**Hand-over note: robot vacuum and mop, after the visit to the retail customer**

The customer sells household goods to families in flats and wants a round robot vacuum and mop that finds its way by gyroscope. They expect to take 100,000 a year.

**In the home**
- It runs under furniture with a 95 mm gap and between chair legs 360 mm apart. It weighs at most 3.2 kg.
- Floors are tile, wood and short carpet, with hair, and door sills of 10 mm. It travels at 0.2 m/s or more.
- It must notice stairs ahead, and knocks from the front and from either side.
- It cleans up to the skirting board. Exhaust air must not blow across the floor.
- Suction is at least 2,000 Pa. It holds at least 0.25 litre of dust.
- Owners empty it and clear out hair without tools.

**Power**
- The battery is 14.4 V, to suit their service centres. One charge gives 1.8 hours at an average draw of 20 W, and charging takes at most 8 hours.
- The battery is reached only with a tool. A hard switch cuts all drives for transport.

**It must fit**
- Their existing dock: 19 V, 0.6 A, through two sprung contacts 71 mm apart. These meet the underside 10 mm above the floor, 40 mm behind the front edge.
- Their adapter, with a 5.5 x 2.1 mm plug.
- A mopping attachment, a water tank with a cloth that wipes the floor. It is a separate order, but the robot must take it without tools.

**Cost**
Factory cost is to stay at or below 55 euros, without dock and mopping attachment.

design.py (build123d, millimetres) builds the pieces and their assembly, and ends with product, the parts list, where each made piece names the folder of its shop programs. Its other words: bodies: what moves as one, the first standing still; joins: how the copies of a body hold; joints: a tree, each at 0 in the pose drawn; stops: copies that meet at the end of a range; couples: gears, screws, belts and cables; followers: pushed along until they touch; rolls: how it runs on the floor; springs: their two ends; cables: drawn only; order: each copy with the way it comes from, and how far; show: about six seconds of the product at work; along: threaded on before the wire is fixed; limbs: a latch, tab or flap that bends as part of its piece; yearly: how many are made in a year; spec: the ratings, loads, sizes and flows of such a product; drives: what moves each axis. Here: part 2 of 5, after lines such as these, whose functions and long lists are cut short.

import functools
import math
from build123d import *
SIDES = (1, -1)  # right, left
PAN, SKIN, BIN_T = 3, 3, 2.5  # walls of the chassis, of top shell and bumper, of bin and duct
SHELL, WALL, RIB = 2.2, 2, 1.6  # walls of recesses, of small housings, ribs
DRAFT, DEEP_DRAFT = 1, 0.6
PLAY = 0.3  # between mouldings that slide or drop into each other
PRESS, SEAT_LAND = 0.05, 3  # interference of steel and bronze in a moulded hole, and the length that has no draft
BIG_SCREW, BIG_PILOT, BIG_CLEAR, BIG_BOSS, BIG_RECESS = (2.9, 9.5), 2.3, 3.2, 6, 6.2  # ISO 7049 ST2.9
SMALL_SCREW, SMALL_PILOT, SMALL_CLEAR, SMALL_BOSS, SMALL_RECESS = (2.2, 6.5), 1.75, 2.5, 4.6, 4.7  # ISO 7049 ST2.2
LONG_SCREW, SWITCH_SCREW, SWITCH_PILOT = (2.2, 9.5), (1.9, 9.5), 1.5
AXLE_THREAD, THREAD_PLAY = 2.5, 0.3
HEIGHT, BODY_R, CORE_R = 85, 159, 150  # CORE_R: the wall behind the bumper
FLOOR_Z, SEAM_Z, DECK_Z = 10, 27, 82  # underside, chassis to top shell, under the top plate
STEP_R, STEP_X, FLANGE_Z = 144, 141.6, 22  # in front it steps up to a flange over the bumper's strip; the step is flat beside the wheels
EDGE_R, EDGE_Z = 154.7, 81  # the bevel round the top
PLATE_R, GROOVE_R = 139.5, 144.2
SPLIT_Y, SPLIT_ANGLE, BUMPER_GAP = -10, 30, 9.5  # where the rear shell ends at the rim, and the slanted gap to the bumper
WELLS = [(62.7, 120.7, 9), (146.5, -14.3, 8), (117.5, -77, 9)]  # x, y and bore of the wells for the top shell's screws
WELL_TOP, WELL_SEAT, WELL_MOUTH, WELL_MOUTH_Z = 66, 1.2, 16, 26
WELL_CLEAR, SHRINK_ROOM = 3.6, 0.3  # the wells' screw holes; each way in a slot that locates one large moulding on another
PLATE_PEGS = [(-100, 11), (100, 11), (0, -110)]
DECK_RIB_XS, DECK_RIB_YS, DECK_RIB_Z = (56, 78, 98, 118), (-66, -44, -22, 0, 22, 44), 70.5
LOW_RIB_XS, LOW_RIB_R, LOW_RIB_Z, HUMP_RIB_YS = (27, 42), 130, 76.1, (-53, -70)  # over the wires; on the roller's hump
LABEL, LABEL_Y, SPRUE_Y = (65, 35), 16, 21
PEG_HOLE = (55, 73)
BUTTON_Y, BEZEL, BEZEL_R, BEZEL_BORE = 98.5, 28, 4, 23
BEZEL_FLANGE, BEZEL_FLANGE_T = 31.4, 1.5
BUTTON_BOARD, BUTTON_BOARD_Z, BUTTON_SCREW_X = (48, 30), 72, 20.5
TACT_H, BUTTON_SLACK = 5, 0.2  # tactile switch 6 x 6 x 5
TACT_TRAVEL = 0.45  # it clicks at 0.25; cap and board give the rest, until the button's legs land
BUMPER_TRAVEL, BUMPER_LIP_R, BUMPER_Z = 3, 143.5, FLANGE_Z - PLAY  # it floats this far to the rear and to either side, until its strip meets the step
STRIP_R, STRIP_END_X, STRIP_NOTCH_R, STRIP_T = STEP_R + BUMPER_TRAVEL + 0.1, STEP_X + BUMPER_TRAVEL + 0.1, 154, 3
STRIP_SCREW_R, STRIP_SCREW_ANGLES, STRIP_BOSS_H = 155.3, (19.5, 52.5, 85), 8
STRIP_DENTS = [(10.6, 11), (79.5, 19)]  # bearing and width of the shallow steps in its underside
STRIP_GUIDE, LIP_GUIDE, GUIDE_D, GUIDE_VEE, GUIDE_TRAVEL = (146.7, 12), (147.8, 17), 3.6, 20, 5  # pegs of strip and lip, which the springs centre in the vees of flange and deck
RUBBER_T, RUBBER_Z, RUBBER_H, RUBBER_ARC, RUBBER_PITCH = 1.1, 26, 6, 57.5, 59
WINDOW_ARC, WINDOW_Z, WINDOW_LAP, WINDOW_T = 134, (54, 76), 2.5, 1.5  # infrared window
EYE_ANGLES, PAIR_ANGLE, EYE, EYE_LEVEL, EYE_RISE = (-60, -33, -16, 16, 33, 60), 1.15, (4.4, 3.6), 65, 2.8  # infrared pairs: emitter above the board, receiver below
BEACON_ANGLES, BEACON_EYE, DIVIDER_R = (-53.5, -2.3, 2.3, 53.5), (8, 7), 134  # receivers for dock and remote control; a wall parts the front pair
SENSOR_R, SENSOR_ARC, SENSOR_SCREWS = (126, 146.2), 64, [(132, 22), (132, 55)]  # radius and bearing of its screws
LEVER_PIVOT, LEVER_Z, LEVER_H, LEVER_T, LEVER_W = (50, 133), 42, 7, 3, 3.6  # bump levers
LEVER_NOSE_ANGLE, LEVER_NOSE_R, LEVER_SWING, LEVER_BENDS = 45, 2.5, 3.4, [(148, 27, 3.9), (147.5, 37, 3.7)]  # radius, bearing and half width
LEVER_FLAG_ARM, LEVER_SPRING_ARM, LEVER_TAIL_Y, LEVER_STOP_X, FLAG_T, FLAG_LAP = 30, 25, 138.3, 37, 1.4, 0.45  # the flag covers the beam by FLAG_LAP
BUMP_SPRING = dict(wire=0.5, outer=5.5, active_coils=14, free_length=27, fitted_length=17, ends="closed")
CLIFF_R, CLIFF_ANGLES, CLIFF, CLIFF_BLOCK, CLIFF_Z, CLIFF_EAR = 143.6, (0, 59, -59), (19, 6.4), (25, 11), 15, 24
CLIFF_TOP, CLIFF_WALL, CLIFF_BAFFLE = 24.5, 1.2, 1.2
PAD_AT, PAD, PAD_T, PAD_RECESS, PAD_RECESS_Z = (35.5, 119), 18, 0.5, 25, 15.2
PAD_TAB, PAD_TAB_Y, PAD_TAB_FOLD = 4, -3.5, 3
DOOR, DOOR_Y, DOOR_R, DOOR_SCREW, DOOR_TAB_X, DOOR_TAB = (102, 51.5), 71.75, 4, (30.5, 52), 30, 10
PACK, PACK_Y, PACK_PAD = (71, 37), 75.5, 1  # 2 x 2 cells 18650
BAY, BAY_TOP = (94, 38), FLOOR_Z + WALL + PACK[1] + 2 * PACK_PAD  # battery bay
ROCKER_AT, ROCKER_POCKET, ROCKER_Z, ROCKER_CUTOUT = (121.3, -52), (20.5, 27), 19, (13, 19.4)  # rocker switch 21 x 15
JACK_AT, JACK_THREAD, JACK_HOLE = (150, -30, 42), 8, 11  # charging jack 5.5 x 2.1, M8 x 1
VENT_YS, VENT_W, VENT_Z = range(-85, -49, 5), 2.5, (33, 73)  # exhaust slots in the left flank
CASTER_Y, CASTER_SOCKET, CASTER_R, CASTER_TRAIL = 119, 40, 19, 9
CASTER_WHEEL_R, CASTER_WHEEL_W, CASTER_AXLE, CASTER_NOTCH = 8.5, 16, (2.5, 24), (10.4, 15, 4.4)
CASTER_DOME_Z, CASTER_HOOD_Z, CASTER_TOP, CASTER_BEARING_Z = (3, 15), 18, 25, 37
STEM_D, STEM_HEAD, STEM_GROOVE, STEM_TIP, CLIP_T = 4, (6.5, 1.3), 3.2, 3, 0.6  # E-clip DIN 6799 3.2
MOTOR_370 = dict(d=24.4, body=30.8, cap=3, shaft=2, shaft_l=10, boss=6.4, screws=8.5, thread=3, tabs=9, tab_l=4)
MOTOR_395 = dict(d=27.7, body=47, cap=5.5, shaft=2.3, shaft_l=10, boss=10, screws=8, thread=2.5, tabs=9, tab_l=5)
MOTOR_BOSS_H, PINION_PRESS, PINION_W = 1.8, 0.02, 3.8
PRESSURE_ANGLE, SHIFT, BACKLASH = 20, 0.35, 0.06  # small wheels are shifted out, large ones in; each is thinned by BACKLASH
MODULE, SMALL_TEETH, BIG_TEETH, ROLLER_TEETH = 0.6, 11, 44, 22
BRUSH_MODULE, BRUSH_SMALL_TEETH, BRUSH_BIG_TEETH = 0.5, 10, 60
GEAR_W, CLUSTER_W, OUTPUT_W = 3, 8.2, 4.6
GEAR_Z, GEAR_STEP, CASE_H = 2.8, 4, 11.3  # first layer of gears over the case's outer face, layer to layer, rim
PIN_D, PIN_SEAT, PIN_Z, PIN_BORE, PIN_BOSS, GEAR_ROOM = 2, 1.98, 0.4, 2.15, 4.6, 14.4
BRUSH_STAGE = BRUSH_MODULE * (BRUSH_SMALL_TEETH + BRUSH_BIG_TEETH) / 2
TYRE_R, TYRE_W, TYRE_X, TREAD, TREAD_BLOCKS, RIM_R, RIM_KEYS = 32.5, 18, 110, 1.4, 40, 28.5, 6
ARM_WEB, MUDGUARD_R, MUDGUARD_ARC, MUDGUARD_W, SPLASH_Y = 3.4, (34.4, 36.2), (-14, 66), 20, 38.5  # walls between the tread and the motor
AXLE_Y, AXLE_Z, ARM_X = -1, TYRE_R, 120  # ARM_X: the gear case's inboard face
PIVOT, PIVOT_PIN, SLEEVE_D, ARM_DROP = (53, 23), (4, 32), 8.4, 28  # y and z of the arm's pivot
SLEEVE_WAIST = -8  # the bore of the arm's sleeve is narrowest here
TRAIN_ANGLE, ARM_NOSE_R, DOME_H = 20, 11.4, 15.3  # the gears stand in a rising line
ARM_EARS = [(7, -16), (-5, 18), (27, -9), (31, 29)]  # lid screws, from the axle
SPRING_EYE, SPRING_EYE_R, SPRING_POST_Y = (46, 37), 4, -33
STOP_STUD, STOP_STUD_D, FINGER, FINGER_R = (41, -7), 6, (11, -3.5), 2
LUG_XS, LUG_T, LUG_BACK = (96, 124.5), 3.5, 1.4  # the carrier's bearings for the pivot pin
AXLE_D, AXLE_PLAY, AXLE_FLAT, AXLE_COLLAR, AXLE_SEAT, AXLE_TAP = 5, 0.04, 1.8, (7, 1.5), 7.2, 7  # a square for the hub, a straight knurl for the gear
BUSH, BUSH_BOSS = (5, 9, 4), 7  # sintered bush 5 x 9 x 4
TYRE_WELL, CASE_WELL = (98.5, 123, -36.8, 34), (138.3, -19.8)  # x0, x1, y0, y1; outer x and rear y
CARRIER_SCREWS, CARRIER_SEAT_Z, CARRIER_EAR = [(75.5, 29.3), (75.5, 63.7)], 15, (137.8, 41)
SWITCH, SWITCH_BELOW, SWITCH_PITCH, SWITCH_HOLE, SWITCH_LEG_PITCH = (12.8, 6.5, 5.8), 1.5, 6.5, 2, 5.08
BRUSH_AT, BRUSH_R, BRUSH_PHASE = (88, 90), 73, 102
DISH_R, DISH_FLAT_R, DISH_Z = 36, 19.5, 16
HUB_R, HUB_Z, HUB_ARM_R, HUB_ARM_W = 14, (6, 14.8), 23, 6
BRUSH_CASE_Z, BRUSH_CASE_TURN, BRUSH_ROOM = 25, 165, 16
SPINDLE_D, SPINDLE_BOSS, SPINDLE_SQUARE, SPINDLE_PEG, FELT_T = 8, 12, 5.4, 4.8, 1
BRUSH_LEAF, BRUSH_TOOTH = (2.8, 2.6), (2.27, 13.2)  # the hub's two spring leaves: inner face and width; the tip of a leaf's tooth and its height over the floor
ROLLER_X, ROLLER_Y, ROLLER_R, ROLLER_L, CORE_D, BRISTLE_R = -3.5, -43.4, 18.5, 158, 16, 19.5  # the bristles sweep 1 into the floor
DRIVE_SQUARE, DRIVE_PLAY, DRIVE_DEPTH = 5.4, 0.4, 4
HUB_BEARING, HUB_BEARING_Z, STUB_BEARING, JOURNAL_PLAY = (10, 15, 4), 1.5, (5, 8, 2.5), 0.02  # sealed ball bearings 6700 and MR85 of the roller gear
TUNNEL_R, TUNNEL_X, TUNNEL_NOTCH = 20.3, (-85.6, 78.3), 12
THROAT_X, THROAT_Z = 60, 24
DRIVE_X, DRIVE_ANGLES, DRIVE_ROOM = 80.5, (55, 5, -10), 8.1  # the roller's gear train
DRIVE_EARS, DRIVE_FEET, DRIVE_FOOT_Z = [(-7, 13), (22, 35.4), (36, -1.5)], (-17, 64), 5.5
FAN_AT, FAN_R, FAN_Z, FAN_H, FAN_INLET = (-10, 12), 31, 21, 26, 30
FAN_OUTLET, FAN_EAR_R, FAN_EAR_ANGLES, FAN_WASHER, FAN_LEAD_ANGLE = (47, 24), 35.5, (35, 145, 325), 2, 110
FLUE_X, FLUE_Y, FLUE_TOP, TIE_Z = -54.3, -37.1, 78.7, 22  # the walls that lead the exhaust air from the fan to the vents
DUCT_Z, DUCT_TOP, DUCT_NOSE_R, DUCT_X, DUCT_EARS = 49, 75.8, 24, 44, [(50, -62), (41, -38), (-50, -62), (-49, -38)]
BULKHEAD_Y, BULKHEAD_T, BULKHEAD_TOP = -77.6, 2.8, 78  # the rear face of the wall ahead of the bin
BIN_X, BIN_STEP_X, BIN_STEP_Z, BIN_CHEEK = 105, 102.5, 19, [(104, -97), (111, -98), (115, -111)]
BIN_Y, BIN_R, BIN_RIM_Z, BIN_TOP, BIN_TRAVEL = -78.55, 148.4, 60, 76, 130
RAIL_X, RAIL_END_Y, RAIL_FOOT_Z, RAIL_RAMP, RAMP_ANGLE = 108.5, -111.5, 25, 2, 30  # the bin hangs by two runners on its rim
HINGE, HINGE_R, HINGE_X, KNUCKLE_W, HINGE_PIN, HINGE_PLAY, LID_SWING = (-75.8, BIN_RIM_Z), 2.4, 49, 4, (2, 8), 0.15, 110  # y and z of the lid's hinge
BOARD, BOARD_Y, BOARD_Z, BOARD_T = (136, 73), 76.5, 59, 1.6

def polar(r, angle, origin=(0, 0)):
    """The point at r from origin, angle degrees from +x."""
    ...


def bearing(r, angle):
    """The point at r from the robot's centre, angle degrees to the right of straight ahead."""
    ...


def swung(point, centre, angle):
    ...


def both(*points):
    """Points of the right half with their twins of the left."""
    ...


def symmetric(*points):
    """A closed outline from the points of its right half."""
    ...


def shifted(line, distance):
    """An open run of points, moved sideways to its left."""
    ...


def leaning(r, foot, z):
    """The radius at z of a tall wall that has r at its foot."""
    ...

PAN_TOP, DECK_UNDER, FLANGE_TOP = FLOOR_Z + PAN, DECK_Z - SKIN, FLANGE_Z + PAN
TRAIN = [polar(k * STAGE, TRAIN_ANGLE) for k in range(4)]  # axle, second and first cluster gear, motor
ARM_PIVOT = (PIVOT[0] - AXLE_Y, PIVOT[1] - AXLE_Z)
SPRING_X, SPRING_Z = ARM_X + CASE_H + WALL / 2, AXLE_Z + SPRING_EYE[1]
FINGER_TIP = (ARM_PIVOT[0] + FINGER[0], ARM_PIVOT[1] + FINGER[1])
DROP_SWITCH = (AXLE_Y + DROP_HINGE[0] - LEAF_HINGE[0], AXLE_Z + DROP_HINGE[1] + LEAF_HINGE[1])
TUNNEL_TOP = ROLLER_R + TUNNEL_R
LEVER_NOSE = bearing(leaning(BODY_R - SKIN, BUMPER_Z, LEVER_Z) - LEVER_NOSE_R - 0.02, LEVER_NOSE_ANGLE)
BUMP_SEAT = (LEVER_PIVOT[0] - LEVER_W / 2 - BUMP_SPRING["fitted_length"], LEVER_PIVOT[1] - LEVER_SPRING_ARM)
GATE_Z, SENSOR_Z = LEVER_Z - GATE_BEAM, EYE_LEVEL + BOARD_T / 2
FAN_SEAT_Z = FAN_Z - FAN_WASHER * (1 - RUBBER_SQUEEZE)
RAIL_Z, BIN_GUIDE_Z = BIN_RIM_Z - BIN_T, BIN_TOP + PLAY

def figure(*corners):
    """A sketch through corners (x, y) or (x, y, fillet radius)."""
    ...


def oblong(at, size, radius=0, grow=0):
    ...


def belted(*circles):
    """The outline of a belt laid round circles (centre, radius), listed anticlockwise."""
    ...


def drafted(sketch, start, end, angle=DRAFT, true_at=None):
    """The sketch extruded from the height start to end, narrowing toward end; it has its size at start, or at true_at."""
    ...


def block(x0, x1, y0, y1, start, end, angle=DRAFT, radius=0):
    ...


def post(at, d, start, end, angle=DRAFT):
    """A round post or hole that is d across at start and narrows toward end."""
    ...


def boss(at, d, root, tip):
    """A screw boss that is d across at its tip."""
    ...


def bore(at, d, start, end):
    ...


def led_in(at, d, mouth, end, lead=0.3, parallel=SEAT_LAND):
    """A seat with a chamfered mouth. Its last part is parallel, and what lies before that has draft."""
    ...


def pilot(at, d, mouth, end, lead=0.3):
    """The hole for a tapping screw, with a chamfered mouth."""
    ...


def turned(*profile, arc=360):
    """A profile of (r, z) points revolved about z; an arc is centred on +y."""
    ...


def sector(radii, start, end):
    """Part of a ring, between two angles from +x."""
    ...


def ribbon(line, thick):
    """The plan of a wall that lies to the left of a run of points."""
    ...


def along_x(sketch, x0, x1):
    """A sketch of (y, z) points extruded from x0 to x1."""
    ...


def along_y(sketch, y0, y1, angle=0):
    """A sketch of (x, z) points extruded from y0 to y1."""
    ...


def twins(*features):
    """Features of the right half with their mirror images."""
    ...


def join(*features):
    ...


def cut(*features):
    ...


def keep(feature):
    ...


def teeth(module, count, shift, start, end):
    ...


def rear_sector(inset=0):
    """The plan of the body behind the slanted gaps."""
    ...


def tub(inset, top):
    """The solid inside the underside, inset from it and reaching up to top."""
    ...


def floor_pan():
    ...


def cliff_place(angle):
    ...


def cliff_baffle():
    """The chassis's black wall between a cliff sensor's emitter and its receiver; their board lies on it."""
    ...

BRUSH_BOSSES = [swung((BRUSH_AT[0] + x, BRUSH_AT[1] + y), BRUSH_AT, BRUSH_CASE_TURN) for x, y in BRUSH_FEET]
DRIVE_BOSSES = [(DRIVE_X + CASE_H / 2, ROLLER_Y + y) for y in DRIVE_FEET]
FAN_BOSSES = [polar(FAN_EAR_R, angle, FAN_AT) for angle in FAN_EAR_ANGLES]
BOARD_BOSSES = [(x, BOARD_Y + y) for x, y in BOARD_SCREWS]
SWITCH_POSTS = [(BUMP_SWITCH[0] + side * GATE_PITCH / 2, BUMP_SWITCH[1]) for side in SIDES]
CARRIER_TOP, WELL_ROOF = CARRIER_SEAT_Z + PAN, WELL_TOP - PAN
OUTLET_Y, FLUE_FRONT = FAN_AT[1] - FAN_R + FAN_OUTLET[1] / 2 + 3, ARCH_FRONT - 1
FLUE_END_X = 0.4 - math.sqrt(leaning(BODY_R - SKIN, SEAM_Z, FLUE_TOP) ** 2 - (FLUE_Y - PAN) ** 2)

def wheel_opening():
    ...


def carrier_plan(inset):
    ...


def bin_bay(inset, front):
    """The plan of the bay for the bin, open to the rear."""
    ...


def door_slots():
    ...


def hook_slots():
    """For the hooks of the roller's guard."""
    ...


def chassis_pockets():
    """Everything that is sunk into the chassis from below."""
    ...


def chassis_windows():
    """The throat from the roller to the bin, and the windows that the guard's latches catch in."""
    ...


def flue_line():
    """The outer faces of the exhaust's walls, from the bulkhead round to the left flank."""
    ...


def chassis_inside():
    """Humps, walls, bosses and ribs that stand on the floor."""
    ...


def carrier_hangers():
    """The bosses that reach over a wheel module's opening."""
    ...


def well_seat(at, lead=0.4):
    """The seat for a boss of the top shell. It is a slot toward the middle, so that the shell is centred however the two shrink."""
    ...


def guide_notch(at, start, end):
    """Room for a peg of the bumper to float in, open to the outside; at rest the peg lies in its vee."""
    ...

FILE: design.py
@functools.cache
def make_chassis():
    low, high = FLOOR_Z - 1, SEAM_Z + 1
    with BuildPart() as chassis:
        join(floor_pan())
        cut(drafted(bin_bay(0, BULKHEAD_Y), high, low, DEEP_DRAFT, FLOOR_Z),
            *twins(drafted(wheel_opening(), high, low, DEEP_DRAFT, FLOOR_Z), drafted(carrier_plan(0), high, low, DEEP_DRAFT, FLOOR_Z)),
            block(DRIVE_X - 0.1, DRIVE_X + CASE_H + WALL + 1.6, ROLLER_Y - DRIVE_ROOM - 2.6, ROLLER_Y + TUNNEL_R + 1, low, high, 0))
        join(chassis_inside(), *twins(*carrier_hangers()))
        join(*[cliff_place(angle) * drafted(oblong((0, 0), CLIFF_BLOCK, 1), FLANGE_TOP - 0.1, CLIFF_Z) for angle in CLIFF_ANGLES])
        cut(*chassis_pockets())
        cut(*chassis_windows(), *door_slots(), *hook_slots(),
            drafted(oblong((0, LABEL_Y), LABEL, 2), low, FLOOR_Z + 0.3, 0) - bore((0, SPRUE_Y), 8, low, high),
            Pos(0, DOOR_Y - DOOR[1] / 2 - 0.5, FLOOR_Z - 8.5) * Solid.make_sphere(10.3),  # for a fingernail under the door
            *[cliff_place(angle) * drafted(oblong((0, 0), CLIFF, 0.8), CLIFF_TOP + 0.5, CLIFF_Z - 2, DRAFT, CLIFF_TOP) for angle in CLIFF_ANGLES],
            *[cliff_place(angle) * drafted(oblong((0, 0), (CLIFF_EAR, CLIFF[1]), 0.8, PLAY), CLIFF_TOP, CASTER_BEARING_Z, -DRAFT) for angle in CLIFF_ANGLES],
            drafted(oblong(ROCKER_AT, ROCKER_CUTOUT), ROCKER_Z - 1, ROCKER_Z + 3, 0),
            drafted(oblong((JACK_AT[0], JACK_AT[1]), (8, JACK_THREAD + 0.3)), JACK_AT[2] + 7, JACK_AT[2] - JACK_THREAD / 2 - 0.1),
            drafted(oblong((0, BULKHEAD_Y + 1), (2 * DUCT_X + 1.4, 5)), BULKHEAD_TOP + 1, DUCT_Z, DEEP_DRAFT),
            block(PACK[0] / 2 - 1, BAY[0] / 2 - 0.6, PACK_Y - 7, PACK_Y + 7, BAY_TOP - 1, BAY_TOP + PAN, 0, 0.6),  # the pack's socket reaches into the bay
            drafted(oblong((0, BULKHEAD_Y + 1), (2 * (HINGE_X + KNUCKLE_W + 1.3), 5)), BULKHEAD_TOP + 1, BIN_RIM_Z - HINGE_R - 3, DEEP_DRAFT),  # for the hinge of the bin's lid
            bore((0, CASTER_Y), STEM_D + 0.2, CASTER_TOP, CASTER_BEARING_Z + 1),
            *twins(guide_notch(STRIP_GUIDE, FLANGE_Z - 0.1, high),
                   bore(PEG_HOLE, 2.5, low, PAN_TOP + 4),
                   bore(BRUSH_AT, SPINDLE_BOSS + 0.6, low, BRUSH_CASE_Z),
                   block(SPRING_X - 2, SPRING_X + 2, SPRING_POST_Y - 4, SPRING_POST_Y - 2, SPRING_Z + 5, SPRING_Z - 0.5),  # notch for the spring's hook
                   drafted(oblong(PAD_AT, (PAD - 5,) * 2, 1), PAD_RECESS_Z + SHELL + 0.1, PAN_TOP) - block(0, BODY_R, 0, BUMP_SEAT[1] + 5.2, FLOOR_Z, SEAM_Z, DRAFT),
                   *[drafted(oblong((PAD_AT[0] + side * (PAD / 2 + 0.05), PAD_AT[1] + PAD_TAB_Y), (1.2, PAD_TAB + 0.4)), PAD_RECESS_Z - 0.1, PAD_RECESS_Z + 3, 0) for side in SIDES]))
        cut(*[pilot(at, SMALL_PILOT, BOARD_Z, BAY_TOP + 2) for at in BOARD_BOSSES],
            *[pilot(at, BIG_PILOT, ROLLER_R + DRIVE_FOOT_Z, PAN_TOP + 1) for at in DRIVE_BOSSES],
            *[pilot(at, BIG_PILOT, FAN_SEAT_Z, PAN_TOP - 0.5) for at in FAN_BOSSES],
            *[pilot(at, BIG_PILOT, DUCT_Z, TUNNEL_TOP + 1.8) for at in DUCT_EARS],
            *twins(*[bore(well[:2], WELL_CLEAR, WELL_ROOF - 1, WELL_TOP + 1) for well in WELLS],
                   *[well_seat(well[:2]) for well in WELLS],
                   bore(DOOR_SCREW, BIG_RECESS + 2.6, FLOOR_Z + 1, FLOOR_Z + 2 * WALL + 0.4), pilot(DOOR_SCREW, BIG_PILOT, FLOOR_Z + 2 * WALL + 0.4, PAN_TOP + 10.5),
                   *[pilot(at, BIG_PILOT, BRUSH_CASE_Z, DISH_Z) for at in BRUSH_BOSSES],
                   *[pilot(at, BIG_PILOT, GATE_Z, GATE_Z - 13) for at in SWITCH_POSTS],
                   pilot(LEVER_PIVOT, SMALL_PILOT, LEVER_Z + LEVER_H / 2 + 0.2, LEVER_Z - 6),
                   *[pilot(at, BIG_PILOT, CARRIER_TOP, CARRIER_TOP + 7.5) for at in CARRIER_SCREWS],
                   pilot(CARRIER_EAR, SMALL_PILOT, FLANGE_TOP, FLANGE_TOP + 7.1)))
        join(*[cliff_place(angle) * cliff_baffle() for angle in CLIFF_ANGLES])
    return chassis.part


def make_battery_door():
    front = DOOR_Y + DOOR[1] / 2
    tab = figure((front - 3, FLOOR_Z + 1), (front - 2.9, PAN_TOP + 3.8), (front + 2, PAN_TOP + 3.8), (front + 2, PAN_TOP + WALL + 0.1), (front - 1, PAN_TOP + WALL + 0.1), (front - 1, FLOOR_Z + 1))
    with BuildPart() as door:
        join(drafted(oblong((0, DOOR_Y), DOOR, DOOR_R), FLOOR_Z, FLOOR_Z + WALL, 0))
        join(*twins(post(DOOR_SCREW, BIG_RECESS + 2.2, FLOOR_Z + 1, FLOOR_Z + 2 * WALL + 0.4),
                    along_x(tab, 0, DOOR[0]) & drafted(oblong((DOOR_TAB_X, front), (DOOR_TAB, 20)), FLOOR_Z, SEAM_Z)))
        cut(*twins(bore(DOOR_SCREW, BIG_RECESS - 0.3, FLOOR_Z, FLOOR_Z + 2.5), bore(DOOR_SCREW, BIG_CLEAR, FLOOR_Z, SEAM_Z)))
    return door.part


PAD_BEND, PAD_FLANGE, PAD_GRIP = math.pi / 2 * 1.4 * PAD_T, PAD_RECESS_Z - FLOOR_Z - 0.7, PAD_RECESS_Z + SHELL - FLOOR_Z
PAD_TAB_TOP = PAD_GRIP - PAD_T + PAD_BEND + PAD_TAB_FOLD  # before it is folded


def make_charging_pad(folded=True):
    """A shallow channel with two tabs, which go through the floor and are folded inward."""
    half, t, high = PAD / 2, PAD_T, PAD_GRIP
    with BuildPart() as pad:
        with BuildSketch(Plane.XZ):
            if folded:
                tip, top = half - 2 * t - PAD_TAB_FOLD, high + t
                add(figure(*symmetric((half, 0, 2 * t), (half, top, 2 * t), (tip, top), (tip, high), (half - t, high, t), (half - t, t, t))))
            else:
                add(figure(*symmetric((half, 0, 2 * t), (half, PAD_TAB_TOP), (half - t, PAD_TAB_TOP), (half - t, t, t))))
        extrude(amount=half, both=True)
        cut(*[block(-PAD, PAD, PAD_TAB_Y + side * PAD_TAB / 2, side * PAD, PAD_FLANGE, PAD, 0) for side in SIDES])
    return pad.part


def make_cliff_window():
    """A clear cup with an ear. Emitter and receiver have one each, so that no light gets round the baffle."""
    depth, near = CLIFF_TOP - CLIFF_Z - 0.5, CLIFF_BAFFLE / 2 + 0.1
    with BuildPart() as window:
        join(block(near, CLIFF[0] / 2, -CLIFF[1] / 2, CLIFF[1] / 2, 0, -depth, DRAFT, 0.8), block(near, CLIFF_EAR / 2, -CLIFF[1] / 2, CLIFF[1] / 2, 0, CLIFF_WALL, 0, 0.8))
        cut(block(near + CLIFF_WALL - 0.1, CLIFF[0] / 2 - CLIFF_WALL, -CLIFF[1] / 2 + CLIFF_WALL - 0.1, CLIFF[1] / 2 - CLIFF_WALL + 0.1, CLIFF_WALL, CLIFF_WALL - depth, DRAFT, 0.5))
    return window.part


# ================================================================ top shell, plate and button
def shell_body(inset):
    """The solid inside the top shell's outer face, inset from it."""
    foot = SEAM_Z - bool(inset)
    skirt = shifted([(leaning(BODY_R, SEAM_Z, foot), foot), (leaning(BODY_R, SEAM_Z, EDGE_Z), EDGE_Z), (EDGE_R, HEIGHT), (PLATE_R + 0.15, HEIGHT), (PLATE_R + 0.1, DECK_Z), (0, DECK_Z)], inset)
    front = shifted([(leaning(CORE_R, SEAM_Z, 20), 20), (leaning(CORE_R, SEAM_Z, DECK_Z - 2), DECK_Z - 2), (CORE_R - 2.6, DECK_Z), (PLATE_R - 5, DECK_Z)], inset)
    with BuildPart() as body:
        join(turned((0, foot), (skirt[0][0], foot), *skirt[1:]))
        cut(turned(*front, (front[-1][0], HEIGHT + 1), (200, HEIGHT + 1), (200, 20)) - drafted(rear_sector(inset), 10, HEIGHT + 2, DEEP_DRAFT, SEAM_Z))
    return body.part


def shell_notches():
    """The opening for the bin and the notches for the bump levers."""
    return [drafted(oblong((0, -150), (2 * BIN_CHEEK[2][0], 100)), SEAM_Z - 1, BIN_TOP + 0.4, DEEP_DRAFT, BIN_TOP) & turned((CORE_R + 3, 0), (170, 0), (170, HEIGHT), (CORE_R + 3, HEIGHT)),
            *twins(drafted(sector((CORE_R - SKIN - 2, CORE_R + 2), 90 - LEVER_NOSE_ANGLE - 2.5, 90 - LEVER_BENDS[0][1] + 9), SEAM_Z - 1, LEVER_Z + LEVER_H / 2 + 0.5))]


def eye(angle, size, z):
    """A hole for one infrared part; it runs along y in front and along x on the flanks, and is as much wider as it is askew."""
    (x, y), flank = bearing(CORE_R - SKIN / 2, angle), abs(angle) > 45
    askew = 90 - abs(angle) if flank else abs(angle)
    hole = oblong((y if flank else x, z), (size[0] * math.cos(math.radians(askew)) + SKIN * math.sin(math.radians(askew)), size[1]), 1)
    return along_x(hole, x - math.copysign(7, x), math.copysign(BODY_R + 5, x)) if flank else along_y(hole, y - 7, CORE_R + 5)


def shell_windows():
    """Openings for the infrared parts, for the charging jack and for the exhaust air: those in front, on the right and on the left."""
    eyes = [(angle - side * PAIR_ANGLE, EYE, EYE_LEVEL + side * EYE_RISE) for angle in EYE_ANGLES for side in SIDES]
    eyes += [(angle, BEACON_EYE, EYE_LEVEL - BOARD_T / 2 - 0.5 - BEACON_EYE[1] / 2) for angle in BEACON_ANGLES]
    jack = Plane.YZ * bore(JACK_AT[1:], JACK_HOLE, JACK_AT[0], BODY_R + 5)
    vents = [along_x(oblong((y, sum(VENT_Z) / 2), (VENT_W, VENT_Z[1] - VENT_Z[0]), 1), 7 - math.sqrt(BODY_R**2 - y**2), -BODY_R - 5) for y in VENT_YS]
    return [eye(*it) for it in eyes if abs(it[0]) < 45], [jack, *[eye(*it) for it in eyes if it[0] > 45]], [*vents, *[eye(*it) for it in eyes if it[0] < -45]]


SENSOR_BOSSES = both(*[bearing(*at) for at in SENSOR_SCREWS])
BUTTON_BOSSES = both((BUTTON_SCREW_X, BUTTON_Y))


@functools.cache
def make_top_shell():
    root = DECK_Z - 1
    plate_recess = bore((0, 0), 2 * PLATE_R + 1, root, HEIGHT)
    bin_guide = [(RAIL_X + PLAY, BULKHEAD_Y + BULKHEAD_T), (RAIL_X + PLAY, BIN_CHEEK[0][1]), (BIN_CHEEK[1][0] + 1.5, BIN_CHEEK[1][1] - 6)]
    with BuildPart() as shell:
        join(shell_body(0))
        cut(shell_body(SKIN))
        cut(turned((GROOVE_R - 0.6, HEIGHT + 0.1), (GROOVE_R, HEIGHT - 0.7), (GROOVE_R + 0.6, HEIGHT + 0.1)), *shell_notches())
        ribs = twins(*[block(x - 0.9, x + 0.9, DECK_RIB_YS[0] - 0.5, DECK_RIB_YS[-1] + 0.5, root, DECK_RIB_Z) for x in DECK_RIB_XS],
                     *[block(x - 0.8, x + 0.8, DECK_RIB_YS[-1], math.sqrt(LOW_RIB_R**2 - x**2), root, LOW_RIB_Z) for x in (*LOW_RIB_XS, *DECK_RIB_XS)],
                     *[block(DECK_RIB_XS[0], DECK_RIB_XS[-1], y - 0.9, y + 0.9, root, DECK_RIB_Z) for y in DECK_RIB_YS])
        ribs += [block(-DECK_RIB_XS[0], DECK_RIB_XS[0], y - 0.7, y + 0.7, root, LOW_RIB_Z) - drafted(duct_plan(-1.5), DUCT_TOP, DECK_Z, DRAFT) for y in DECK_RIB_YS]
        flue = drafted(figure(*shifted(flue_line(), -1.5), (FLUE_END_X, BULKHEAD_Y + 1)), DECK_RIB_Z - 1, DECK_Z, DRAFT)
        join(*[piece for rib in ribs for piece in (rib - flue).solids()])
        join(*twins(boss(WELLS[0][:2], BIG_BOSS, root, WELL_TOP), *[boss(well[:2], BIG_BOSS, HEIGHT - 1, WELL_TOP) - plate_recess for well in WELLS[1:]],
                    block(THROAT_X, THROAT_X + 1.4, BIN_Y - 2, -125, root, BIN_GUIDE_Z),  # guides over and beside the bin
                    drafted(ribbon(bin_guide, WALL), HEIGHT - 1, RAIL_Z + PLAY, DEEP_DRAFT) - plate_recess),
             drafted(oblong((FLUE_X - PAN / 2, OUTLET_Y), (WALL + 0.2, FAN_OUTLET[1] + 0.6)), root, FAN_Z + FAN_H + PLAY, DEEP_DRAFT),  # shuts the flue over the fan's outlet
             block(-1, 1, DIVIDER_R, CORE_R - 2.3, root, EYE_LEVEL - BEACON_EYE[1] - 2, DEEP_DRAFT),
             *[boss(at, SMALL_BOSS, root, SENSOR_Z) for at in SENSOR_BOSSES],
             *[boss(at, SMALL_BOSS, root, BUTTON_BOARD_Z + BOARD_T) for at in BUTTON_BOSSES])
        cut(*[window for group in shell_windows() for window in group],
            drafted(oblong((0, BUTTON_Y), (BEZEL_FLANGE,) * 2, BEZEL_R, PLAY), DECK_UNDER - 1, HEIGHT, 0),
            *[bore(at, 4.2, DECK_UNDER - 1, HEIGHT) for at in PLATE_PEGS],
            *twins(guide_notch(LIP_GUIDE, DECK_UNDER - 0.1, HEIGHT), *[pilot(well[:2], BIG_PILOT, WELL_TOP, DECK_UNDER) for well in WELLS]),
            *[pilot(at, SMALL_PILOT, SENSOR_Z, SENSOR_Z + 9) for at in SENSOR_BOSSES],
            *[pilot(at, SMALL_PILOT, BUTTON_BOARD_Z + BOARD_T, DECK_UNDER + 0.5) for at in BUTTON_BOSSES])
    return shell.part


def make_top_plate():
    thick = HEIGHT - DECK_Z
    with BuildPart() as plate:
        with BuildSketch():
            Circle(PLATE_R - 0.1)
        extrude(amount=thick)
        chamfer(plate.edges().sort_by(Axis.Z)[-1], 0.3)
        cut(drafted(oblong((0, BUTTON_Y), (BEZEL,) * 2, BEZEL_R, 0.1), -1, thick + 1, 0))
        join(*[post(at, 4, 0, -SKIN, 5) for at in PLATE_PEGS])
    return plate.part


def make_bezel():
    with BuildPart() as bezel:
        with BuildSketch():
            RectangleRounded(BEZEL, BEZEL, BEZEL_R)
        extrude(amount=HEIGHT - DECK_Z + 0.2)
        chamfer(bezel.faces().sort_by(Axis.Z)[-1].edges(), 0.4)
        with BuildSketch():
            RectangleRounded(BEZEL_FLANGE, BEZEL_FLANGE, BEZEL_R)
        extrude(amount=-BEZEL_FLANGE_T)
        cut(drafted(oblong((0, 0), (BEZEL_BORE,) * 2, 1.8), 4, -BEZEL_FLANGE_T, -DRAFT, 3))
    return bezel.part


def make_button():
    """A cap with a flange under the bezel, a stem on the switch and two legs that stop on the board; z = 0 is the flange's top."""
    base = DECK_Z - BEZEL_FLANGE_T
    board, cap = BUTTON_BOARD_Z + BOARD_T - base, BEZEL_BORE - 0.5
    with BuildPart() as button:
        join(drafted(oblong((0, 0), (cap, cap), 1.6), 0, HEIGHT - base))
        fillet(button.faces().sort_by(Axis.Z)[-1].edges(), 0.4)
        join(drafted(oblong((0, 0), (cap + 3, cap + 3), 2), 0, -1.2, 0))
        cut(drafted(oblong((0, 0), (cap - 3, cap - 3), 1), -1.2, HEIGHT - base - RIB))
        join(boss((0, 0), 3, HEIGHT - base - 1, board + TACT_H + BUTTON_SLACK),
             *twins(block(cap / 2 - 1.2, cap / 2 + 0.4, -3, 3, -1, board + BUTTON_SLACK + TACT_TRAVEL)))
    return button.part


# ================================================================ bumper
def bumper_ends():
    """All that lies behind the bumper's slanted ends."""
    return Pos(0, BUMPER_GAP) * drafted(rear_sector(), HEIGHT + 1, FLOOR_Z, DEEP_DRAFT, BUMPER_Z)


def window_band(inset, outer, inner, z=WINDOW_Z):
    """The infrared window's outline on the bumper, inset from it."""
    return bumper_wall(outer, inner, z[0] + inset, z[1] - inset, WINDOW_ARC - 2 * math.degrees(inset / BODY_R))


def window_openings():
    """A slot for the emitters and one for the receivers."""
    bar = RIB / 2 + 0.7 - WINDOW_LAP
    return [window_band(WINDOW_LAP, -2, SKIN + 0.01, z) for z in ((WINDOW_Z[0], EYE_LEVEL - bar), (EYE_LEVEL + bar, WINDOW_Z[1]))]


def bumper_wall(outer, inner, z0, z1, arc=120):
    """A band that follows the bumper's face, from outer to inner under it."""
    return turned(*[(leaning(BODY_R, BUMPER_Z, z) - depth, z) for depth, z in ((outer, z0), (outer, z1), (inner, z1), (inner, z0))], arc=arc)


STRIP_SCREWS = both(*[bearing(STRIP_SCREW_R, angle) for angle in STRIP_SCREW_ANGLES])


@functools.cache
def make_bumper():
    inner = lambda z: (leaning(BODY_R - SKIN, BUMPER_Z, z), z)
    lip_z = DECK_Z + PLAY
    with BuildPart() as bumper:
        join(turned(inner(BUMPER_Z), (BODY_R, BUMPER_Z), (leaning(BODY_R, BUMPER_Z, EDGE_Z), EDGE_Z), (EDGE_R, HEIGHT), (BUMPER_LIP_R + 1.2, HEIGHT), (BUMPER_LIP_R, HEIGHT - 1),
                    (BUMPER_LIP_R, lip_z + 0.25), (EDGE_R - 1.4, lip_z - 0.1), inner(EDGE_Z - 1.2), arc=190))
        join(*[Rot(0, 0, -side * angle) * drafted(figure((-3, BODY_R - 1.2), (-SMALL_BOSS / 2, STRIP_SCREW_R - SMALL_BOSS / 2, 2.1), (SMALL_BOSS / 2, STRIP_SCREW_R - SMALL_BOSS / 2, 2.1), (3, BODY_R - 1.2)),
                                                  BUMPER_Z + STRIP_BOSS_H, BUMPER_Z) for angle in STRIP_SCREW_ANGLES for side in SIDES],
             *twins(bore(LIP_GUIDE, GUIDE_D, HEIGHT - 1, DECK_UNDER + 0.2)),
             bumper_wall(SKIN - 0.5, BODY_R - CORE_R - BUMPER_TRAVEL - 0.4, EYE_LEVEL - RIB / 2, EYE_LEVEL + RIB / 2, 2 * SENSOR_ARC))  # keeps the pane's reflection from the receivers
        cut(bumper_ends(), *window_openings(), window_band(0, -2, WINDOW_T), *[pilot(at, SMALL_PILOT, BUMPER_Z, BUMPER_Z + STRIP_BOSS_H - 1.2) for at in STRIP_SCREWS])
    return bumper.part


def make_bumper_window():
    """Dark PC that infrared passes: a pane that lies flush in the bumper's rebate."""
    low, high = WINDOW_Z[0] + 0.1, WINDOW_Z[1] - 0.1
    with BuildPart() as window:
        join(turned(*[(leaning(BODY_R, BUMPER_Z, z) - depth, z) for depth, z in ((0, low + 0.1), (0, high - 0.1), (WINDOW_T, high), (WINDOW_T, low))], arc=WINDOW_ARC - 0.1))
    return window.part

def make_bumper_strip():
    low, inner = BUMPER_Z - STRIP_T, STEP_R - 1
    notch = lambda r0, r1, a0, a1, flare: drafted(figure(bearing(r0, a0 - flare), *[bearing(r1, a0 + (a1 - a0) * k / 3) for k in range(4)], bearing(r0, a1 + flare)), low - 1, BUMPER_Z + 1, 0)
    with BuildPart() as strip:
        join(turned((inner, BUMPER_Z), (inner, low), (BODY_R - 0.8, low), (BODY_R, low + 1), (BODY_R, BUMPER_Z), arc=190))
        cut(turned((0, low - 1), (STRIP_R + 1.6, low - 1), (STRIP_R, low + 1), (STRIP_R, BUMPER_Z + 1), (0, BUMPER_Z + 1)) & block(-STRIP_END_X, STRIP_END_X, -BODY_R, BODY_R, 0, SEAM_Z, 0))
        cut(bumper_ends(),
            block(-CLIFF_BLOCK[0] / 2 - 4, CLIFF_BLOCK[0] / 2 + 4, 100, STRIP_NOTCH_R, low - 1, BUMPER_Z + 1, 0, 1.5),  # clear of the cliff sensors
            *twins(notch(inner, STRIP_NOTCH_R - 1.1, CLIFF_ANGLES[1] - 5.5, CLIFF_ANGLES[1] + 13, 4)),
            *twins(*[Rot(0, 0, -angle) * block(-wide / 2, wide / 2, inner, BODY_R + 1, low - 1, low + 0.5, 0) for angle, wide in STRIP_DENTS]),
            *[bore(at, SMALL_CLEAR, low, BUMPER_Z) for at in STRIP_SCREWS],
            *[bore(at, SMALL_RECESS, low, low + 1.5) for at in STRIP_SCREWS])
        join(*twins(bore(STRIP_GUIDE, GUIDE_D, BUMPER_Z - 1, FLANGE_TOP)))
    return strip.part


def make_rubber_strip():
    with BuildPart() as strip:
        join(bumper_wall(-RUBBER_T, 0, RUBBER_Z, RUBBER_Z + RUBBER_H, RUBBER_ARC))
    return strip.part


def make_bump_lever():
    """Its nose rests on the bumper, its tail draws a flag out of the optical switch, and a third arm carries the spring."""
    own = lambda at: (at[0] - LEVER_PIVOT[0], at[1] - LEVER_PIVOT[1])
    hub, half, tail = SMALL_BOSS / 2 + 1.8, LEVER_W / 2, LEVER_TAIL_Y - LEVER_PIVOT[1]
    arm = [((0, 0), hub - 0.4), *[(own(bearing(r, angle)), wide) for r, angle, wide in LEVER_BENDS], (own(LEVER_NOSE), LEVER_NOSE_R)]
    flag, knee = -LEVER_FLAG_ARM, own((LEVER_STOP_X + 3, 0))[0]
    with BuildSketch() as plan:
        add([belted(*link) for link in zip(arm, arm[1:])])
        add(figure((-1, 2.5), (knee - 0.5, tail + half), (flag - FLAG_T / 2, tail + half), (flag - FLAG_T / 2, -FLAG_LAP), (flag + FLAG_T / 2, -FLAG_LAP), (flag + FLAG_T / 2, tail - half), (knee, tail - half), (-2, -2)))
        add(figure((3, 0), (-3, 0), (-half, 4 - LEVER_SPRING_ARM), (-half, -LEVER_SPRING_ARM), (half, -LEVER_SPRING_ARM)))
    with BuildPart() as lever:
        join(drafted(plan.face(), -LEVER_T / 2, LEVER_T / 2, 0))
        join(*[post((0, 0), 2 * hub, 0, side * LEVER_H / 2) for side in SIDES],
             Plane.YZ * bore((-LEVER_SPRING_ARM, 0), BUMP_SPRING["outer"] + 0.5, -half, half - 1),
             Plane.YZ * post((-LEVER_SPRING_ARM, 0), BUMP_SPRING["outer"] - 2 * BUMP_SPRING["wire"] - 0.5, -half, -half - 3, 4))
        cut(bore((0, 0), SMALL_BOSS, -LEVER_H, LEVER_H))
    return lever.part


def make_spring(sizes):
    with BuildPart() as spring:
        with BuildSketch():
            Circle(sizes["outer"] / 2)
            Circle(sizes["outer"] / 2 - sizes["wire"], mode=Mode.SUBTRACT)
        extrude(amount=sizes["fitted_length"])
    return spring.part


# ================================================================ caster; z = 0 is the floor under the swivel's axis
def caster_dome(inset):
    low, high = CASTER_DOME_Z
    with BuildPart() as dome:
        with BuildSketch(Plane.XZ):
            with BuildLine():
                crown, rim = (CASTER_R / 4, low + inset), (CASTER_R - inset, high)
                RadiusArc(crown, rim, inset - 0.8 * CASTER_R)
                Polyline(rim, (0, high), (0, low + inset), crown)
            make_face()
        revolve(axis=Axis.Z)
    return dome.part


def caster_slot():
    return block(-CASTER_WHEEL_W / 2 - 0.6, CASTER_WHEEL_W / 2 + 0.6, -CASTER_R - 1, 3.6, 0, CASTER_HOOD_Z)


def caster_notches():
    """The ends of the axle lie open in these."""
    inner, outer, wide = CASTER_NOTCH
    return twins(block(inner, outer, -CASTER_TRAIL - wide / 2, -CASTER_TRAIL + wide / 2, 0, CASTER_WHEEL_R + wide / 2, DRAFT))


def make_caster_swivel():
    with BuildPart() as swivel:
        join(caster_dome(0))
        cut(caster_dome(RIB))
        hood = block(-CASTER_WHEEL_W / 2 - 3.2, CASTER_WHEEL_W / 2 + 3.2, -CASTER_R, 5.6, 0, CASTER_HOOD_Z + WALL)
        join(hood & (caster_dome(RIB / 2) + post((0, 0), 2 * CASTER_R - RIB, CASTER_DOME_Z[1], CASTER_TOP)))
        join(boss((0, 0), STEM_D + 2 * WALL, CASTER_HOOD_Z + 1, CASTER_TOP))
        cut(caster_slot(), *caster_notches(), bore((0, 0), STEM_D - PRESS, CASTER_HOOD_Z - 1, CASTER_TOP),
            Plane.YZ * bore((-CASTER_TRAIL, CASTER_WHEEL_R), CASTER_AXLE[0] - PRESS, -CASTER_R, CASTER_R))
    return swivel.part


def make_caster_wheel():
    half = CASTER_WHEEL_W / 2
    with BuildPart() as wheel:
        with BuildSketch(Plane.XZ):
            with BuildLine():
                ThreePointArc((CASTER_WHEEL_R - 1.6, -half), (CASTER_WHEEL_R, 0), (CASTER_WHEEL_R - 1.6, half))
                Polyline((CASTER_WHEEL_R - 1.6, half), (0, half), (0, -half), (CASTER_WHEEL_R - 1.6, -half))
            make_face()
        revolve(axis=Axis.Z)
        cut(bore((0, 0), CASTER_AXLE[0] + 0.2, -half, half),
            *[turned((2.9, side * half), (5.5, side * half), (5.3, side), (3.1, side)) for side in SIDES])  # cored from both ends
    return wheel.part


STEM_L = CASTER_BEARING_Z + 0.2 + CLIP_T + STEM_TIP - CASTER_HOOD_Z
STEM_GROOVE_Z = (STEM_L - STEM_TIP - CLIP_T - 0.05, STEM_L - STEM_TIP)


def make_caster_stem():
    r, (head_d, head_h), (g0, g1) = STEM_D / 2, STEM_HEAD, STEM_GROOVE_Z
    with BuildPart() as stem:
        join(turned((0, -head_h), (head_d / 2 - 0.3, -head_h), (head_d / 2, 0.3 - head_h), (head_d / 2, 0), (r, 0), (r, g0), (STEM_GROOVE / 2, g0), (STEM_GROOVE / 2, g1),
                    (r, g1), (r, STEM_L - 0.4), (r - 0.4, STEM_L), (0, STEM_L)))
    return stem.part


# ================================================================ gears and gear cases
def make_pinion(module, count, shaft):
    with BuildPart() as pinion:
        join(teeth(module, count, SHIFT, 0, PINION_W))
        cut(bore((0, 0), shaft - PINION_PRESS, 0, PINION_W))
    return pinion.part


def make_wheel_pinion():
    return make_pinion(MODULE, SMALL_TEETH, MOTOR_370["shaft"])


def make_roller_pinion():
    return make_pinion(MODULE, SMALL_TEETH, MOTOR_395["shaft"])


def make_brush_pinion():
    return make_pinion(BRUSH_MODULE, BRUSH_SMALL_TEETH, MOTOR_370["shaft"])


def web_relief(hub_r, rim_r, face, floor):
    """Thins a gear between its hub and its rim."""
    return turned((hub_r, face), (rim_r, face), (rim_r - 0.2, floor), (hub_r + 0.2, floor))


def make_cluster(module, small, big):
    with BuildPart() as gear:
        join(teeth(module, big, -SHIFT, 0, GEAR_W), teeth(module, small, SHIFT, GEAR_W, CLUSTER_W))
        cut(bore((0, 0), PIN_BORE, 0, CLUSTER_W), web_relief(module * (small / 2 + 2), module * big / 2 - 2.6, GEAR_W, GEAR_W - 1.2))
    return gear.part


@functools.cache
def make_cluster_gear():
    return make_cluster(MODULE, SMALL_TEETH, BIG_TEETH)


@functools.cache
def make_brush_cluster():
    return make_cluster(BRUSH_MODULE, BRUSH_SMALL_TEETH, BRUSH_BIG_TEETH)


def squared(d, flat, start, end):
    """A round with four flats, each flat from its axis."""
    return bore((0, 0), d, start, end) & block(-flat, flat, -flat, flat, start, end, 0)


def make_axle_gear():
    with BuildPart() as gear:
        join(teeth(MODULE, BIG_TEETH, -SHIFT, 0, OUTPUT_W))
        cut(bore((0, 0), AXLE_D - AXLE_PLAY - 2 * PRESS, 0, OUTPUT_W), web_relief(AXLE_D / 2 + 2.4, MODULE * BIG_TEETH / 2 - 2.8, OUTPUT_W, 2))
    return gear.part


def make_idler_gear():
    with BuildPart() as gear:
        join(teeth(MODULE, BIG_TEETH, -SHIFT, 0, OUTPUT_W - 0.4))
        cut(bore((0, 0), PIN_BORE, 0, OUTPUT_W), web_relief(3, MODULE * BIG_TEETH / 2 - 2.8, OUTPUT_W - 0.4, 2))
    return gear.part


def make_roller_gear():
    """Its hub and its stub run in ball bearings, and the hub takes the roller's square; z = 0 is the case's outer face."""
    top, face, shoulder = CASE_H - PLAY, GEAR_Z + GEAR_STEP - 0.4, HUB_BEARING_Z + HUB_BEARING[2] + 0.05
    with BuildPart() as gear:
        join(bore((0, 0), HUB_BEARING[0] - JOURNAL_PLAY, 0, shoulder), bore((0, 0), HUB_BEARING[0] + 1.2, shoulder, face), teeth(MODULE, ROLLER_TEETH, SHIFT, face, top),
             bore((0, 0), STUB_BEARING[0] + 0.8, top, CASE_H - 0.05), bore((0, 0), STUB_BEARING[0] - JOURNAL_PLAY, top, CASE_H + STUB_BEARING[2]))
        chamfer(gear.faces().sort_by(Axis.Z)[0].edges() + gear.faces().sort_by(Axis.Z)[-1].edges(), 0.3)
        cut(drafted(oblong((0, 0), (DRIVE_SQUARE + DRIVE_PLAY,) * 2, 0.4), 0, DRIVE_DEPTH + 1.2), post((0, 0), 2.2, CASE_H + STUB_BEARING[2], face + 1))
    return gear.part


def make_brush_spindle():
    """The output gear with its shaft and the square for the brush; z = 0 is the case's outer face."""
    shoulder, (x, z), reach = HUB_Z[1] - BRUSH_CASE_Z, BRUSH_TOOTH, BRUSH_LEAF[1] / 2 + 0.4
    notch = Pos(0, 0, -BRUSH_CASE_Z) * along_y(figure((x + 0.9, z - 1.15), (x - 0.1, z - 0.15), (x - 0.1, z + 0.15), (x + 0.9, z + 1.15)), -reach, reach)  # for a tooth of the hub
    with BuildPart() as spindle:
        join(teeth(BRUSH_MODULE, BRUSH_BIG_TEETH, -SHIFT, GEAR_Z, GEAR_Z + GEAR_W), post((0, 0), SPINDLE_D, GEAR_Z, shoulder, DEEP_DRAFT),
             drafted(oblong((0, 0), (SPINDLE_SQUARE,) * 2, 0.5), shoulder, shoulder - SPINDLE_PEG))
        cut(web_relief(SPINDLE_D / 2 + 0.6, BRUSH_MODULE * BRUSH_BIG_TEETH / 2 - 2.6, GEAR_Z + GEAR_W, GEAR_Z + GEAR_W - 1.2),
            post((0, 0), SPINDLE_D - 3.6, GEAR_Z + GEAR_W, shoulder + 5.5), post((0, 0), 2, shoulder - SPINDLE_PEG, shoulder + 4), *[Rot(0, 0, 90 * k) * notch for k in range(4)])
    return spindle.part


def case_tray(room, ears):
    """A floor, a wall round the gears, and a boss for each of the lid's screws; room(grow) is the plan."""
    with BuildPart() as tray:
        join(drafted(room(WALL), 0, CASE_H, DEEP_DRAFT), *[post(at, SMALL_BOSS + 0.6, 0, CASE_H) for at in ears])
        cut(drafted(room(0), CASE_H, WALL, DEEP_DRAFT, WALL), *[pilot(at, SMALL_PILOT, CASE_H, WALL) for at in ears])
    return tray.part


def pin_seat(at, shoulder=PIN_Z):
    """The press seat of a gear's pin, which stops on a shoulder."""
    return bore(at, PIN_SEAT, shoulder, CASE_H) + bore(at, PIN_D / 2, -1, shoulder)


def case_lid(room, ears):
    with BuildPart() as lid:
        join(drafted(room(WALL - 0.1), CASE_H, CASE_H + WALL, 0), *[bore(at, SMALL_BOSS + 0.4, CASE_H, CASE_H + WALL) for at in ears])
        cut(*[bore(at, SMALL_CLEAR, CASE_H, CASE_H + WALL) for at in ears])
    return lid.part


def motor_screws(motor, at, angle):
    return [polar(side * motor["screws"], angle, at) for side in SIDES]


def motor_holes(motor, at, angle, start):
    return [bore(at, motor["boss"] + 0.1, start - 1, start + WALL + 1), *[bore(screw, motor["thread"] + THREAD_PLAY, start - 1, start + WALL + 1) for screw in motor_screws(motor, at, angle)]]


# ================================================================ wheel module; x forward and y up from the axle, z outboard from the gear case
def arm_room(grow):
    return belted((TRAIN[0], GEAR_ROOM + grow), (polar(-0.2, TRAIN_ANGLE + 90, TRAIN[2]), GEAR_ROOM + grow), (TRAIN[3], ARM_NOSE_R + grow), (polar(0.2, TRAIN_ANGLE + 90, TRAIN[2]), GEAR_ROOM + grow))


def dome_room(grow):
    return belted((TRAIN[0], GEAR_ROOM + grow), (TRAIN[1], 6.5 + grow))


def finger_step(hand=1):
    """Sets the finger's tip back, so that it passes the corner of the chassis's opening."""
    return drafted(oblong((ARM_PIVOT[0] + FINGER[0] + 1, hand * FINGER_TIP[1]), (10, 10)), 1, -3, 3 * DRAFT)


@functools.cache
def make_arm_case():
    sleeve = (LUG_XS[0] + LUG_T + PLAY - ARM_X, LUG_XS[1] - PLAY - ARM_X)
    web = belted((STOP_STUD, STOP_STUD_D / 2 + 0.4), (ARM_PIVOT, SLEEVE_D / 2 + 0.2), (polar(9, -72, TRAIN[3]), 2), (polar(12, -60, TRAIN[2]), 2))
    finger = belted((ARM_PIVOT, 2.6), (FINGER_TIP, FINGER_R))
    with BuildPart() as case:
        join(case_tray(arm_room, ARM_EARS))
        join(drafted(web, 0, ARM_WEB, DEEP_DRAFT) - drafted(arm_room(WALL / 2), WALL, CASE_H, 0), post(ARM_PIVOT, SLEEVE_D, 0, sleeve[0], DEEP_DRAFT), post(ARM_PIVOT, SLEEVE_D, WALL, sleeve[1]),
             post(STOP_STUD, STOP_STUD_D, 0, -5), drafted(finger, 0, sleeve[0], DEEP_DRAFT, sleeve[0] + SWITCH[2] / 2) - finger_step(),
             post(TRAIN[0], BUSH[1] + 2 * WALL, 0, -BUSH_BOSS), drafted(sector(MUDGUARD_R, *MUDGUARD_ARC), 0, -MUDGUARD_W, DEEP_DRAFT),
             drafted(sector((MUDGUARD_R[0] - 8, MUDGUARD_R[1]), TRAIN_ANGLE, MUDGUARD_ARC[1]), 0, WALL, 0),
             post(TRAIN[2], PIN_BOSS, WALL, GEAR_Z - 0.2), post(TRAIN[1], PIN_BOSS + 0.3, WALL, GEAR_Z + GEAR_STEP - 0.2))
        cut(led_in(TRAIN[0], BUSH[1] - PRESS, WALL, WALL - BUSH[2]), led_in(TRAIN[0], BUSH[1] - PRESS, -BUSH_BOSS, BUSH[2] - BUSH_BOSS), bore(TRAIN[0], AXLE_D + 1, -BUSH_BOSS, WALL),
            *[post(ARM_PIVOT, PIVOT_PIN[0] + 0.1, SLEEVE_WAIST, end, -DEEP_DRAFT) for end in sleeve], pin_seat(TRAIN[1], PIN_Z - 0.1), pin_seat(TRAIN[2]), *motor_holes(MOTOR_370, TRAIN[3], TRAIN_ANGLE + 90, 0))
    return case.part


@functools.cache
def make_arm_lid():
    with BuildPart() as lid:
        join(case_lid(arm_room, ARM_EARS))
        join(drafted(dome_room(WALL - 0.1), CASE_H + WALL, DOME_H + WALL), post(TRAIN[2], PIN_BOSS, CASE_H + 1, CASE_H + WALL + 0.8),
             drafted(belted((SPRING_EYE, SPRING_EYE_R), (polar(6, 100, TRAIN[3]), 7)), CASE_H, CASE_H + WALL, 0))
        cut(drafted(dome_room(0), CASE_H, DOME_H), bore(SPRING_EYE, 3, CASE_H, DOME_H), *[bore(at, SMALL_RECESS, CASE_H + WALL, DOME_H + WALL) for at in ARM_EARS],
            led_in(TRAIN[2], PIN_D + 0.05, CASE_H, CASE_H + 1.5), led_in(TRAIN[1], PIN_D + 0.05, DOME_H, DOME_H + 1.1))
    return lid.part


AXLE_ENDS = (-BUSH_BOSS - PLAY - AXLE_SEAT, DOME_H - PLAY)
AXLE_GEAR_Z = AXLE_ENDS[1] - OUTPUT_W
AXLE_COLLAR_Z = (WALL + 0.1, WALL + 0.1 + AXLE_COLLAR[1])


def make_axle():
    r, (z0, z1), (c0, c1) = (AXLE_D - AXLE_PLAY) / 2, AXLE_ENDS, AXLE_COLLAR_Z
    with BuildPart() as axle:
        join(turned((0, z0), (r - 0.3, z0), (r, z0 + 0.3), (r, c0), (AXLE_COLLAR[0] / 2, c0), (AXLE_COLLAR[0] / 2, c1), (r, c1), (r, z1 - 0.3), (r - 0.3, z1), (0, z1)))
        cut(*[Rot(0, 0, 90 * k) * block(AXLE_FLAT, AXLE_D, -AXLE_D, AXLE_D, z0, z0 + AXLE_SEAT, 0) for k in range(4)], bore((0, 0), AXLE_THREAD, z0, z0 + AXLE_TAP))
    return axle.part


HUB_FACE = TYRE_X - TYRE_W / 2 + 0.5 - ARM_X
HUB_SCREW_Z = AXLE_ENDS[0] - 1.7


def rim_keys(start, end):
    return [Rot(0, 0, 360 * k / RIM_KEYS) * drafted(oblong((RIM_R, 0), (2, 4)), start, end, DEEP_DRAFT, HUB_FACE + 3) for k in range(RIM_KEYS)]


@functools.cache
def make_wheel_hub():
    edge, inner = HUB_FACE + TYRE_W - 1, HUB_FACE + SHELL
    with BuildPart() as hub:
        join(post((0, 0), 2 * RIM_R, HUB_FACE, edge, DEEP_DRAFT))
        cut(post((0, 0), 2 * RIM_R - 5.4, edge, inner, DEEP_DRAFT), *rim_keys(edge + 1, HUB_FACE + 3))
        join(post((0, 0), AXLE_D + 5, inner - 1, -BUSH_BOSS - PLAY),
             post((0, 0), BUSH[1] + 2 * WALL + 4.6, inner - 1, -BUSH_BOSS + 6) - post((0, 0), BUSH[1] + 2 * WALL + 1.2, 0, inner - 1),  # labyrinth against hair
             *[Rot(0, 0, 360 * (k + 0.5) / RIM_KEYS) * block(BUSH[1] - 1, RIM_R - 2, -0.7, 0.7, inner - 1, inner + 7) for k in range(RIM_KEYS)])
        cut(squared(AXLE_D + 0.05, AXLE_FLAT + 0.02, AXLE_ENDS[0], 0), bore((0, 0), AXLE_THREAD + THREAD_PLAY, HUB_FACE, 0), bore((0, 0), 5.6, HUB_FACE, HUB_SCREW_Z))
    return hub.part


@functools.cache
def make_tyre():
    """Moulded over the hub's rim and into its keys."""
    start, pitch = HUB_FACE - 0.5, 360 / TREAD_BLOCKS
    middle, end, base = start + TYRE_W / 2, start + TYRE_W, TYRE_R - TREAD
    with BuildSketch() as lug:
        with BuildLine():
            ThreePointArc(*[polar(TYRE_R, k * 0.3 * pitch) for k in (-1, 0, 1)])
            Polyline(polar(TYRE_R, 0.3 * pitch), polar(base - 0.3, 0.38 * pitch), polar(base - 0.3, -0.38 * pitch), polar(TYRE_R, -0.3 * pitch))
        make_face()
    with BuildPart() as tyre:
        join(turned((RIM_R, start), (base, start), (base, end), (RIM_R - 0.1, end), (RIM_R - 0.1, end - 0.5), (RIM_R - 1.5, end - 0.5), (RIM_R - 1.5, HUB_FACE), (RIM_R, HUB_FACE)))
        cut(make_wheel_hub())
        rows = [drafted(lug.face(), start, middle - 0.5, 0), Rot(0, 0, pitch / 2) * drafted(lug.face(), middle + 0.5, end, 0)]
        with PolarLocations(0, TREAD_BLOCKS):
            add(rows)
    return tyre.part


def carrier_lugs():
    """The two bearings of the pivot pin; the inner one carries the drop switch."""
    top = DROP_SWITCH[1] + 3
    return [drafted(oblong((LUG_XS[0] + (LUG_T - LUG_BACK) / 2, PIVOT[0] + 4), (LUG_T + LUG_BACK, 19)), FLOOR_Z, top, DEEP_DRAFT, FLOOR_Z + 3),
            drafted(oblong((LUG_XS[1] + LUG_T / 2, PIVOT[0]), (LUG_T, 10)), FLOOR_Z, PIVOT[1] + 4.5, DEEP_DRAFT, FLOOR_Z + 5)]


DROP_SCREWS = [(DROP_SWITCH[0] + side * SWITCH_PITCH / 2, DROP_SWITCH[1]) for side in SIDES]


def carrier_bores(start):
    """The holes for the pivot pin and for the drop switch's screws."""
    return [Plane.YZ * bore(PIVOT, PIVOT_PIN[0] - PRESS, start, LUG_XS[1] + LUG_T + 0.5), *[Plane.YZ * bore(at, SWITCH_PILOT, start, LUG_XS[0] + LUG_T + 0.5) for at in DROP_SCREWS]]


def carrier_recesses():
    return [*[post(at, BIG_RECESS, CARRIER_SEAT_Z, FLOOR_Z - 1, -DRAFT) for at in CARRIER_SCREWS], post(CARRIER_EAR, SMALL_RECESS, FLANGE_Z, FLOOR_Z, -DRAFT)]


@functools.cache
def make_carrier():
    """The plate under the right wheel's motor, in the product's coordinates."""
    stud_y, stud_z = swung(STOP_STUD, ARM_PIVOT, ARM_DROP)
    stop_y, stop_z = AXLE_Y + stud_y, AXLE_Z + stud_z - STOP_STUD_D / 2
    with BuildPart() as carrier:
        join(*carrier_lugs(), block(ARM_X - 4.7, ARM_X - 0.7, stop_y - 1.2, stop_y + 1.2, FLOOR_Z, stop_z),
             block(TYRE_WELL[0] - 1, ARM_X - 6.5, SPLASH_Y, SPLASH_Y + WALL, FLOOR_Z, PIVOT[1] + 4),
             *[boss(at, BIG_RECESS + 3, FLOOR_Z, CARRIER_TOP) for at in CARRIER_SCREWS], boss(CARRIER_EAR, SMALL_RECESS + 3, FLOOR_Z, FLANGE_TOP))
        keep(tub(PAN / 2, HEIGHT))
        join(floor_pan())
        keep(drafted(carrier_plan(PLAY), FLOOR_Z - 1, HEIGHT / 2, -DEEP_DRAFT, CARRIER_TOP))
        cut(drafted(wheel_opening(), FLOOR_Z - 1, SEAM_Z, 0), *carrier_recesses(), *carrier_bores(LUG_XS[0] - LUG_BACK - 1),
            *[bore(at, BIG_CLEAR, FLOOR_Z, SEAM_Z) for at in CARRIER_SCREWS], bore(CARRIER_EAR, SMALL_CLEAR, FLOOR_Z, SEAM_Z))
    return carrier.part


def mirrored(part, plane):
    with BuildPart() as twin:
        add(part)
        mirror(about=plane, mode=Mode.REPLACE)
    return twin.part


def make_left_arm_case():
    return mirrored(make_arm_case(), Plane.XZ)


def make_left_arm_lid():
    return mirrored(make_arm_lid(), Plane.XZ)


def make_left_carrier():
    return mirrored(make_carrier(), Plane.YZ)


# ================================================================ side brush; z = 0 is the outer face of its gear case
def brush_room(grow):
    return belted(((0, 0), BRUSH_ROOM + grow), ((BRUSH_STAGE, 0), BRUSH_ROOM + grow))
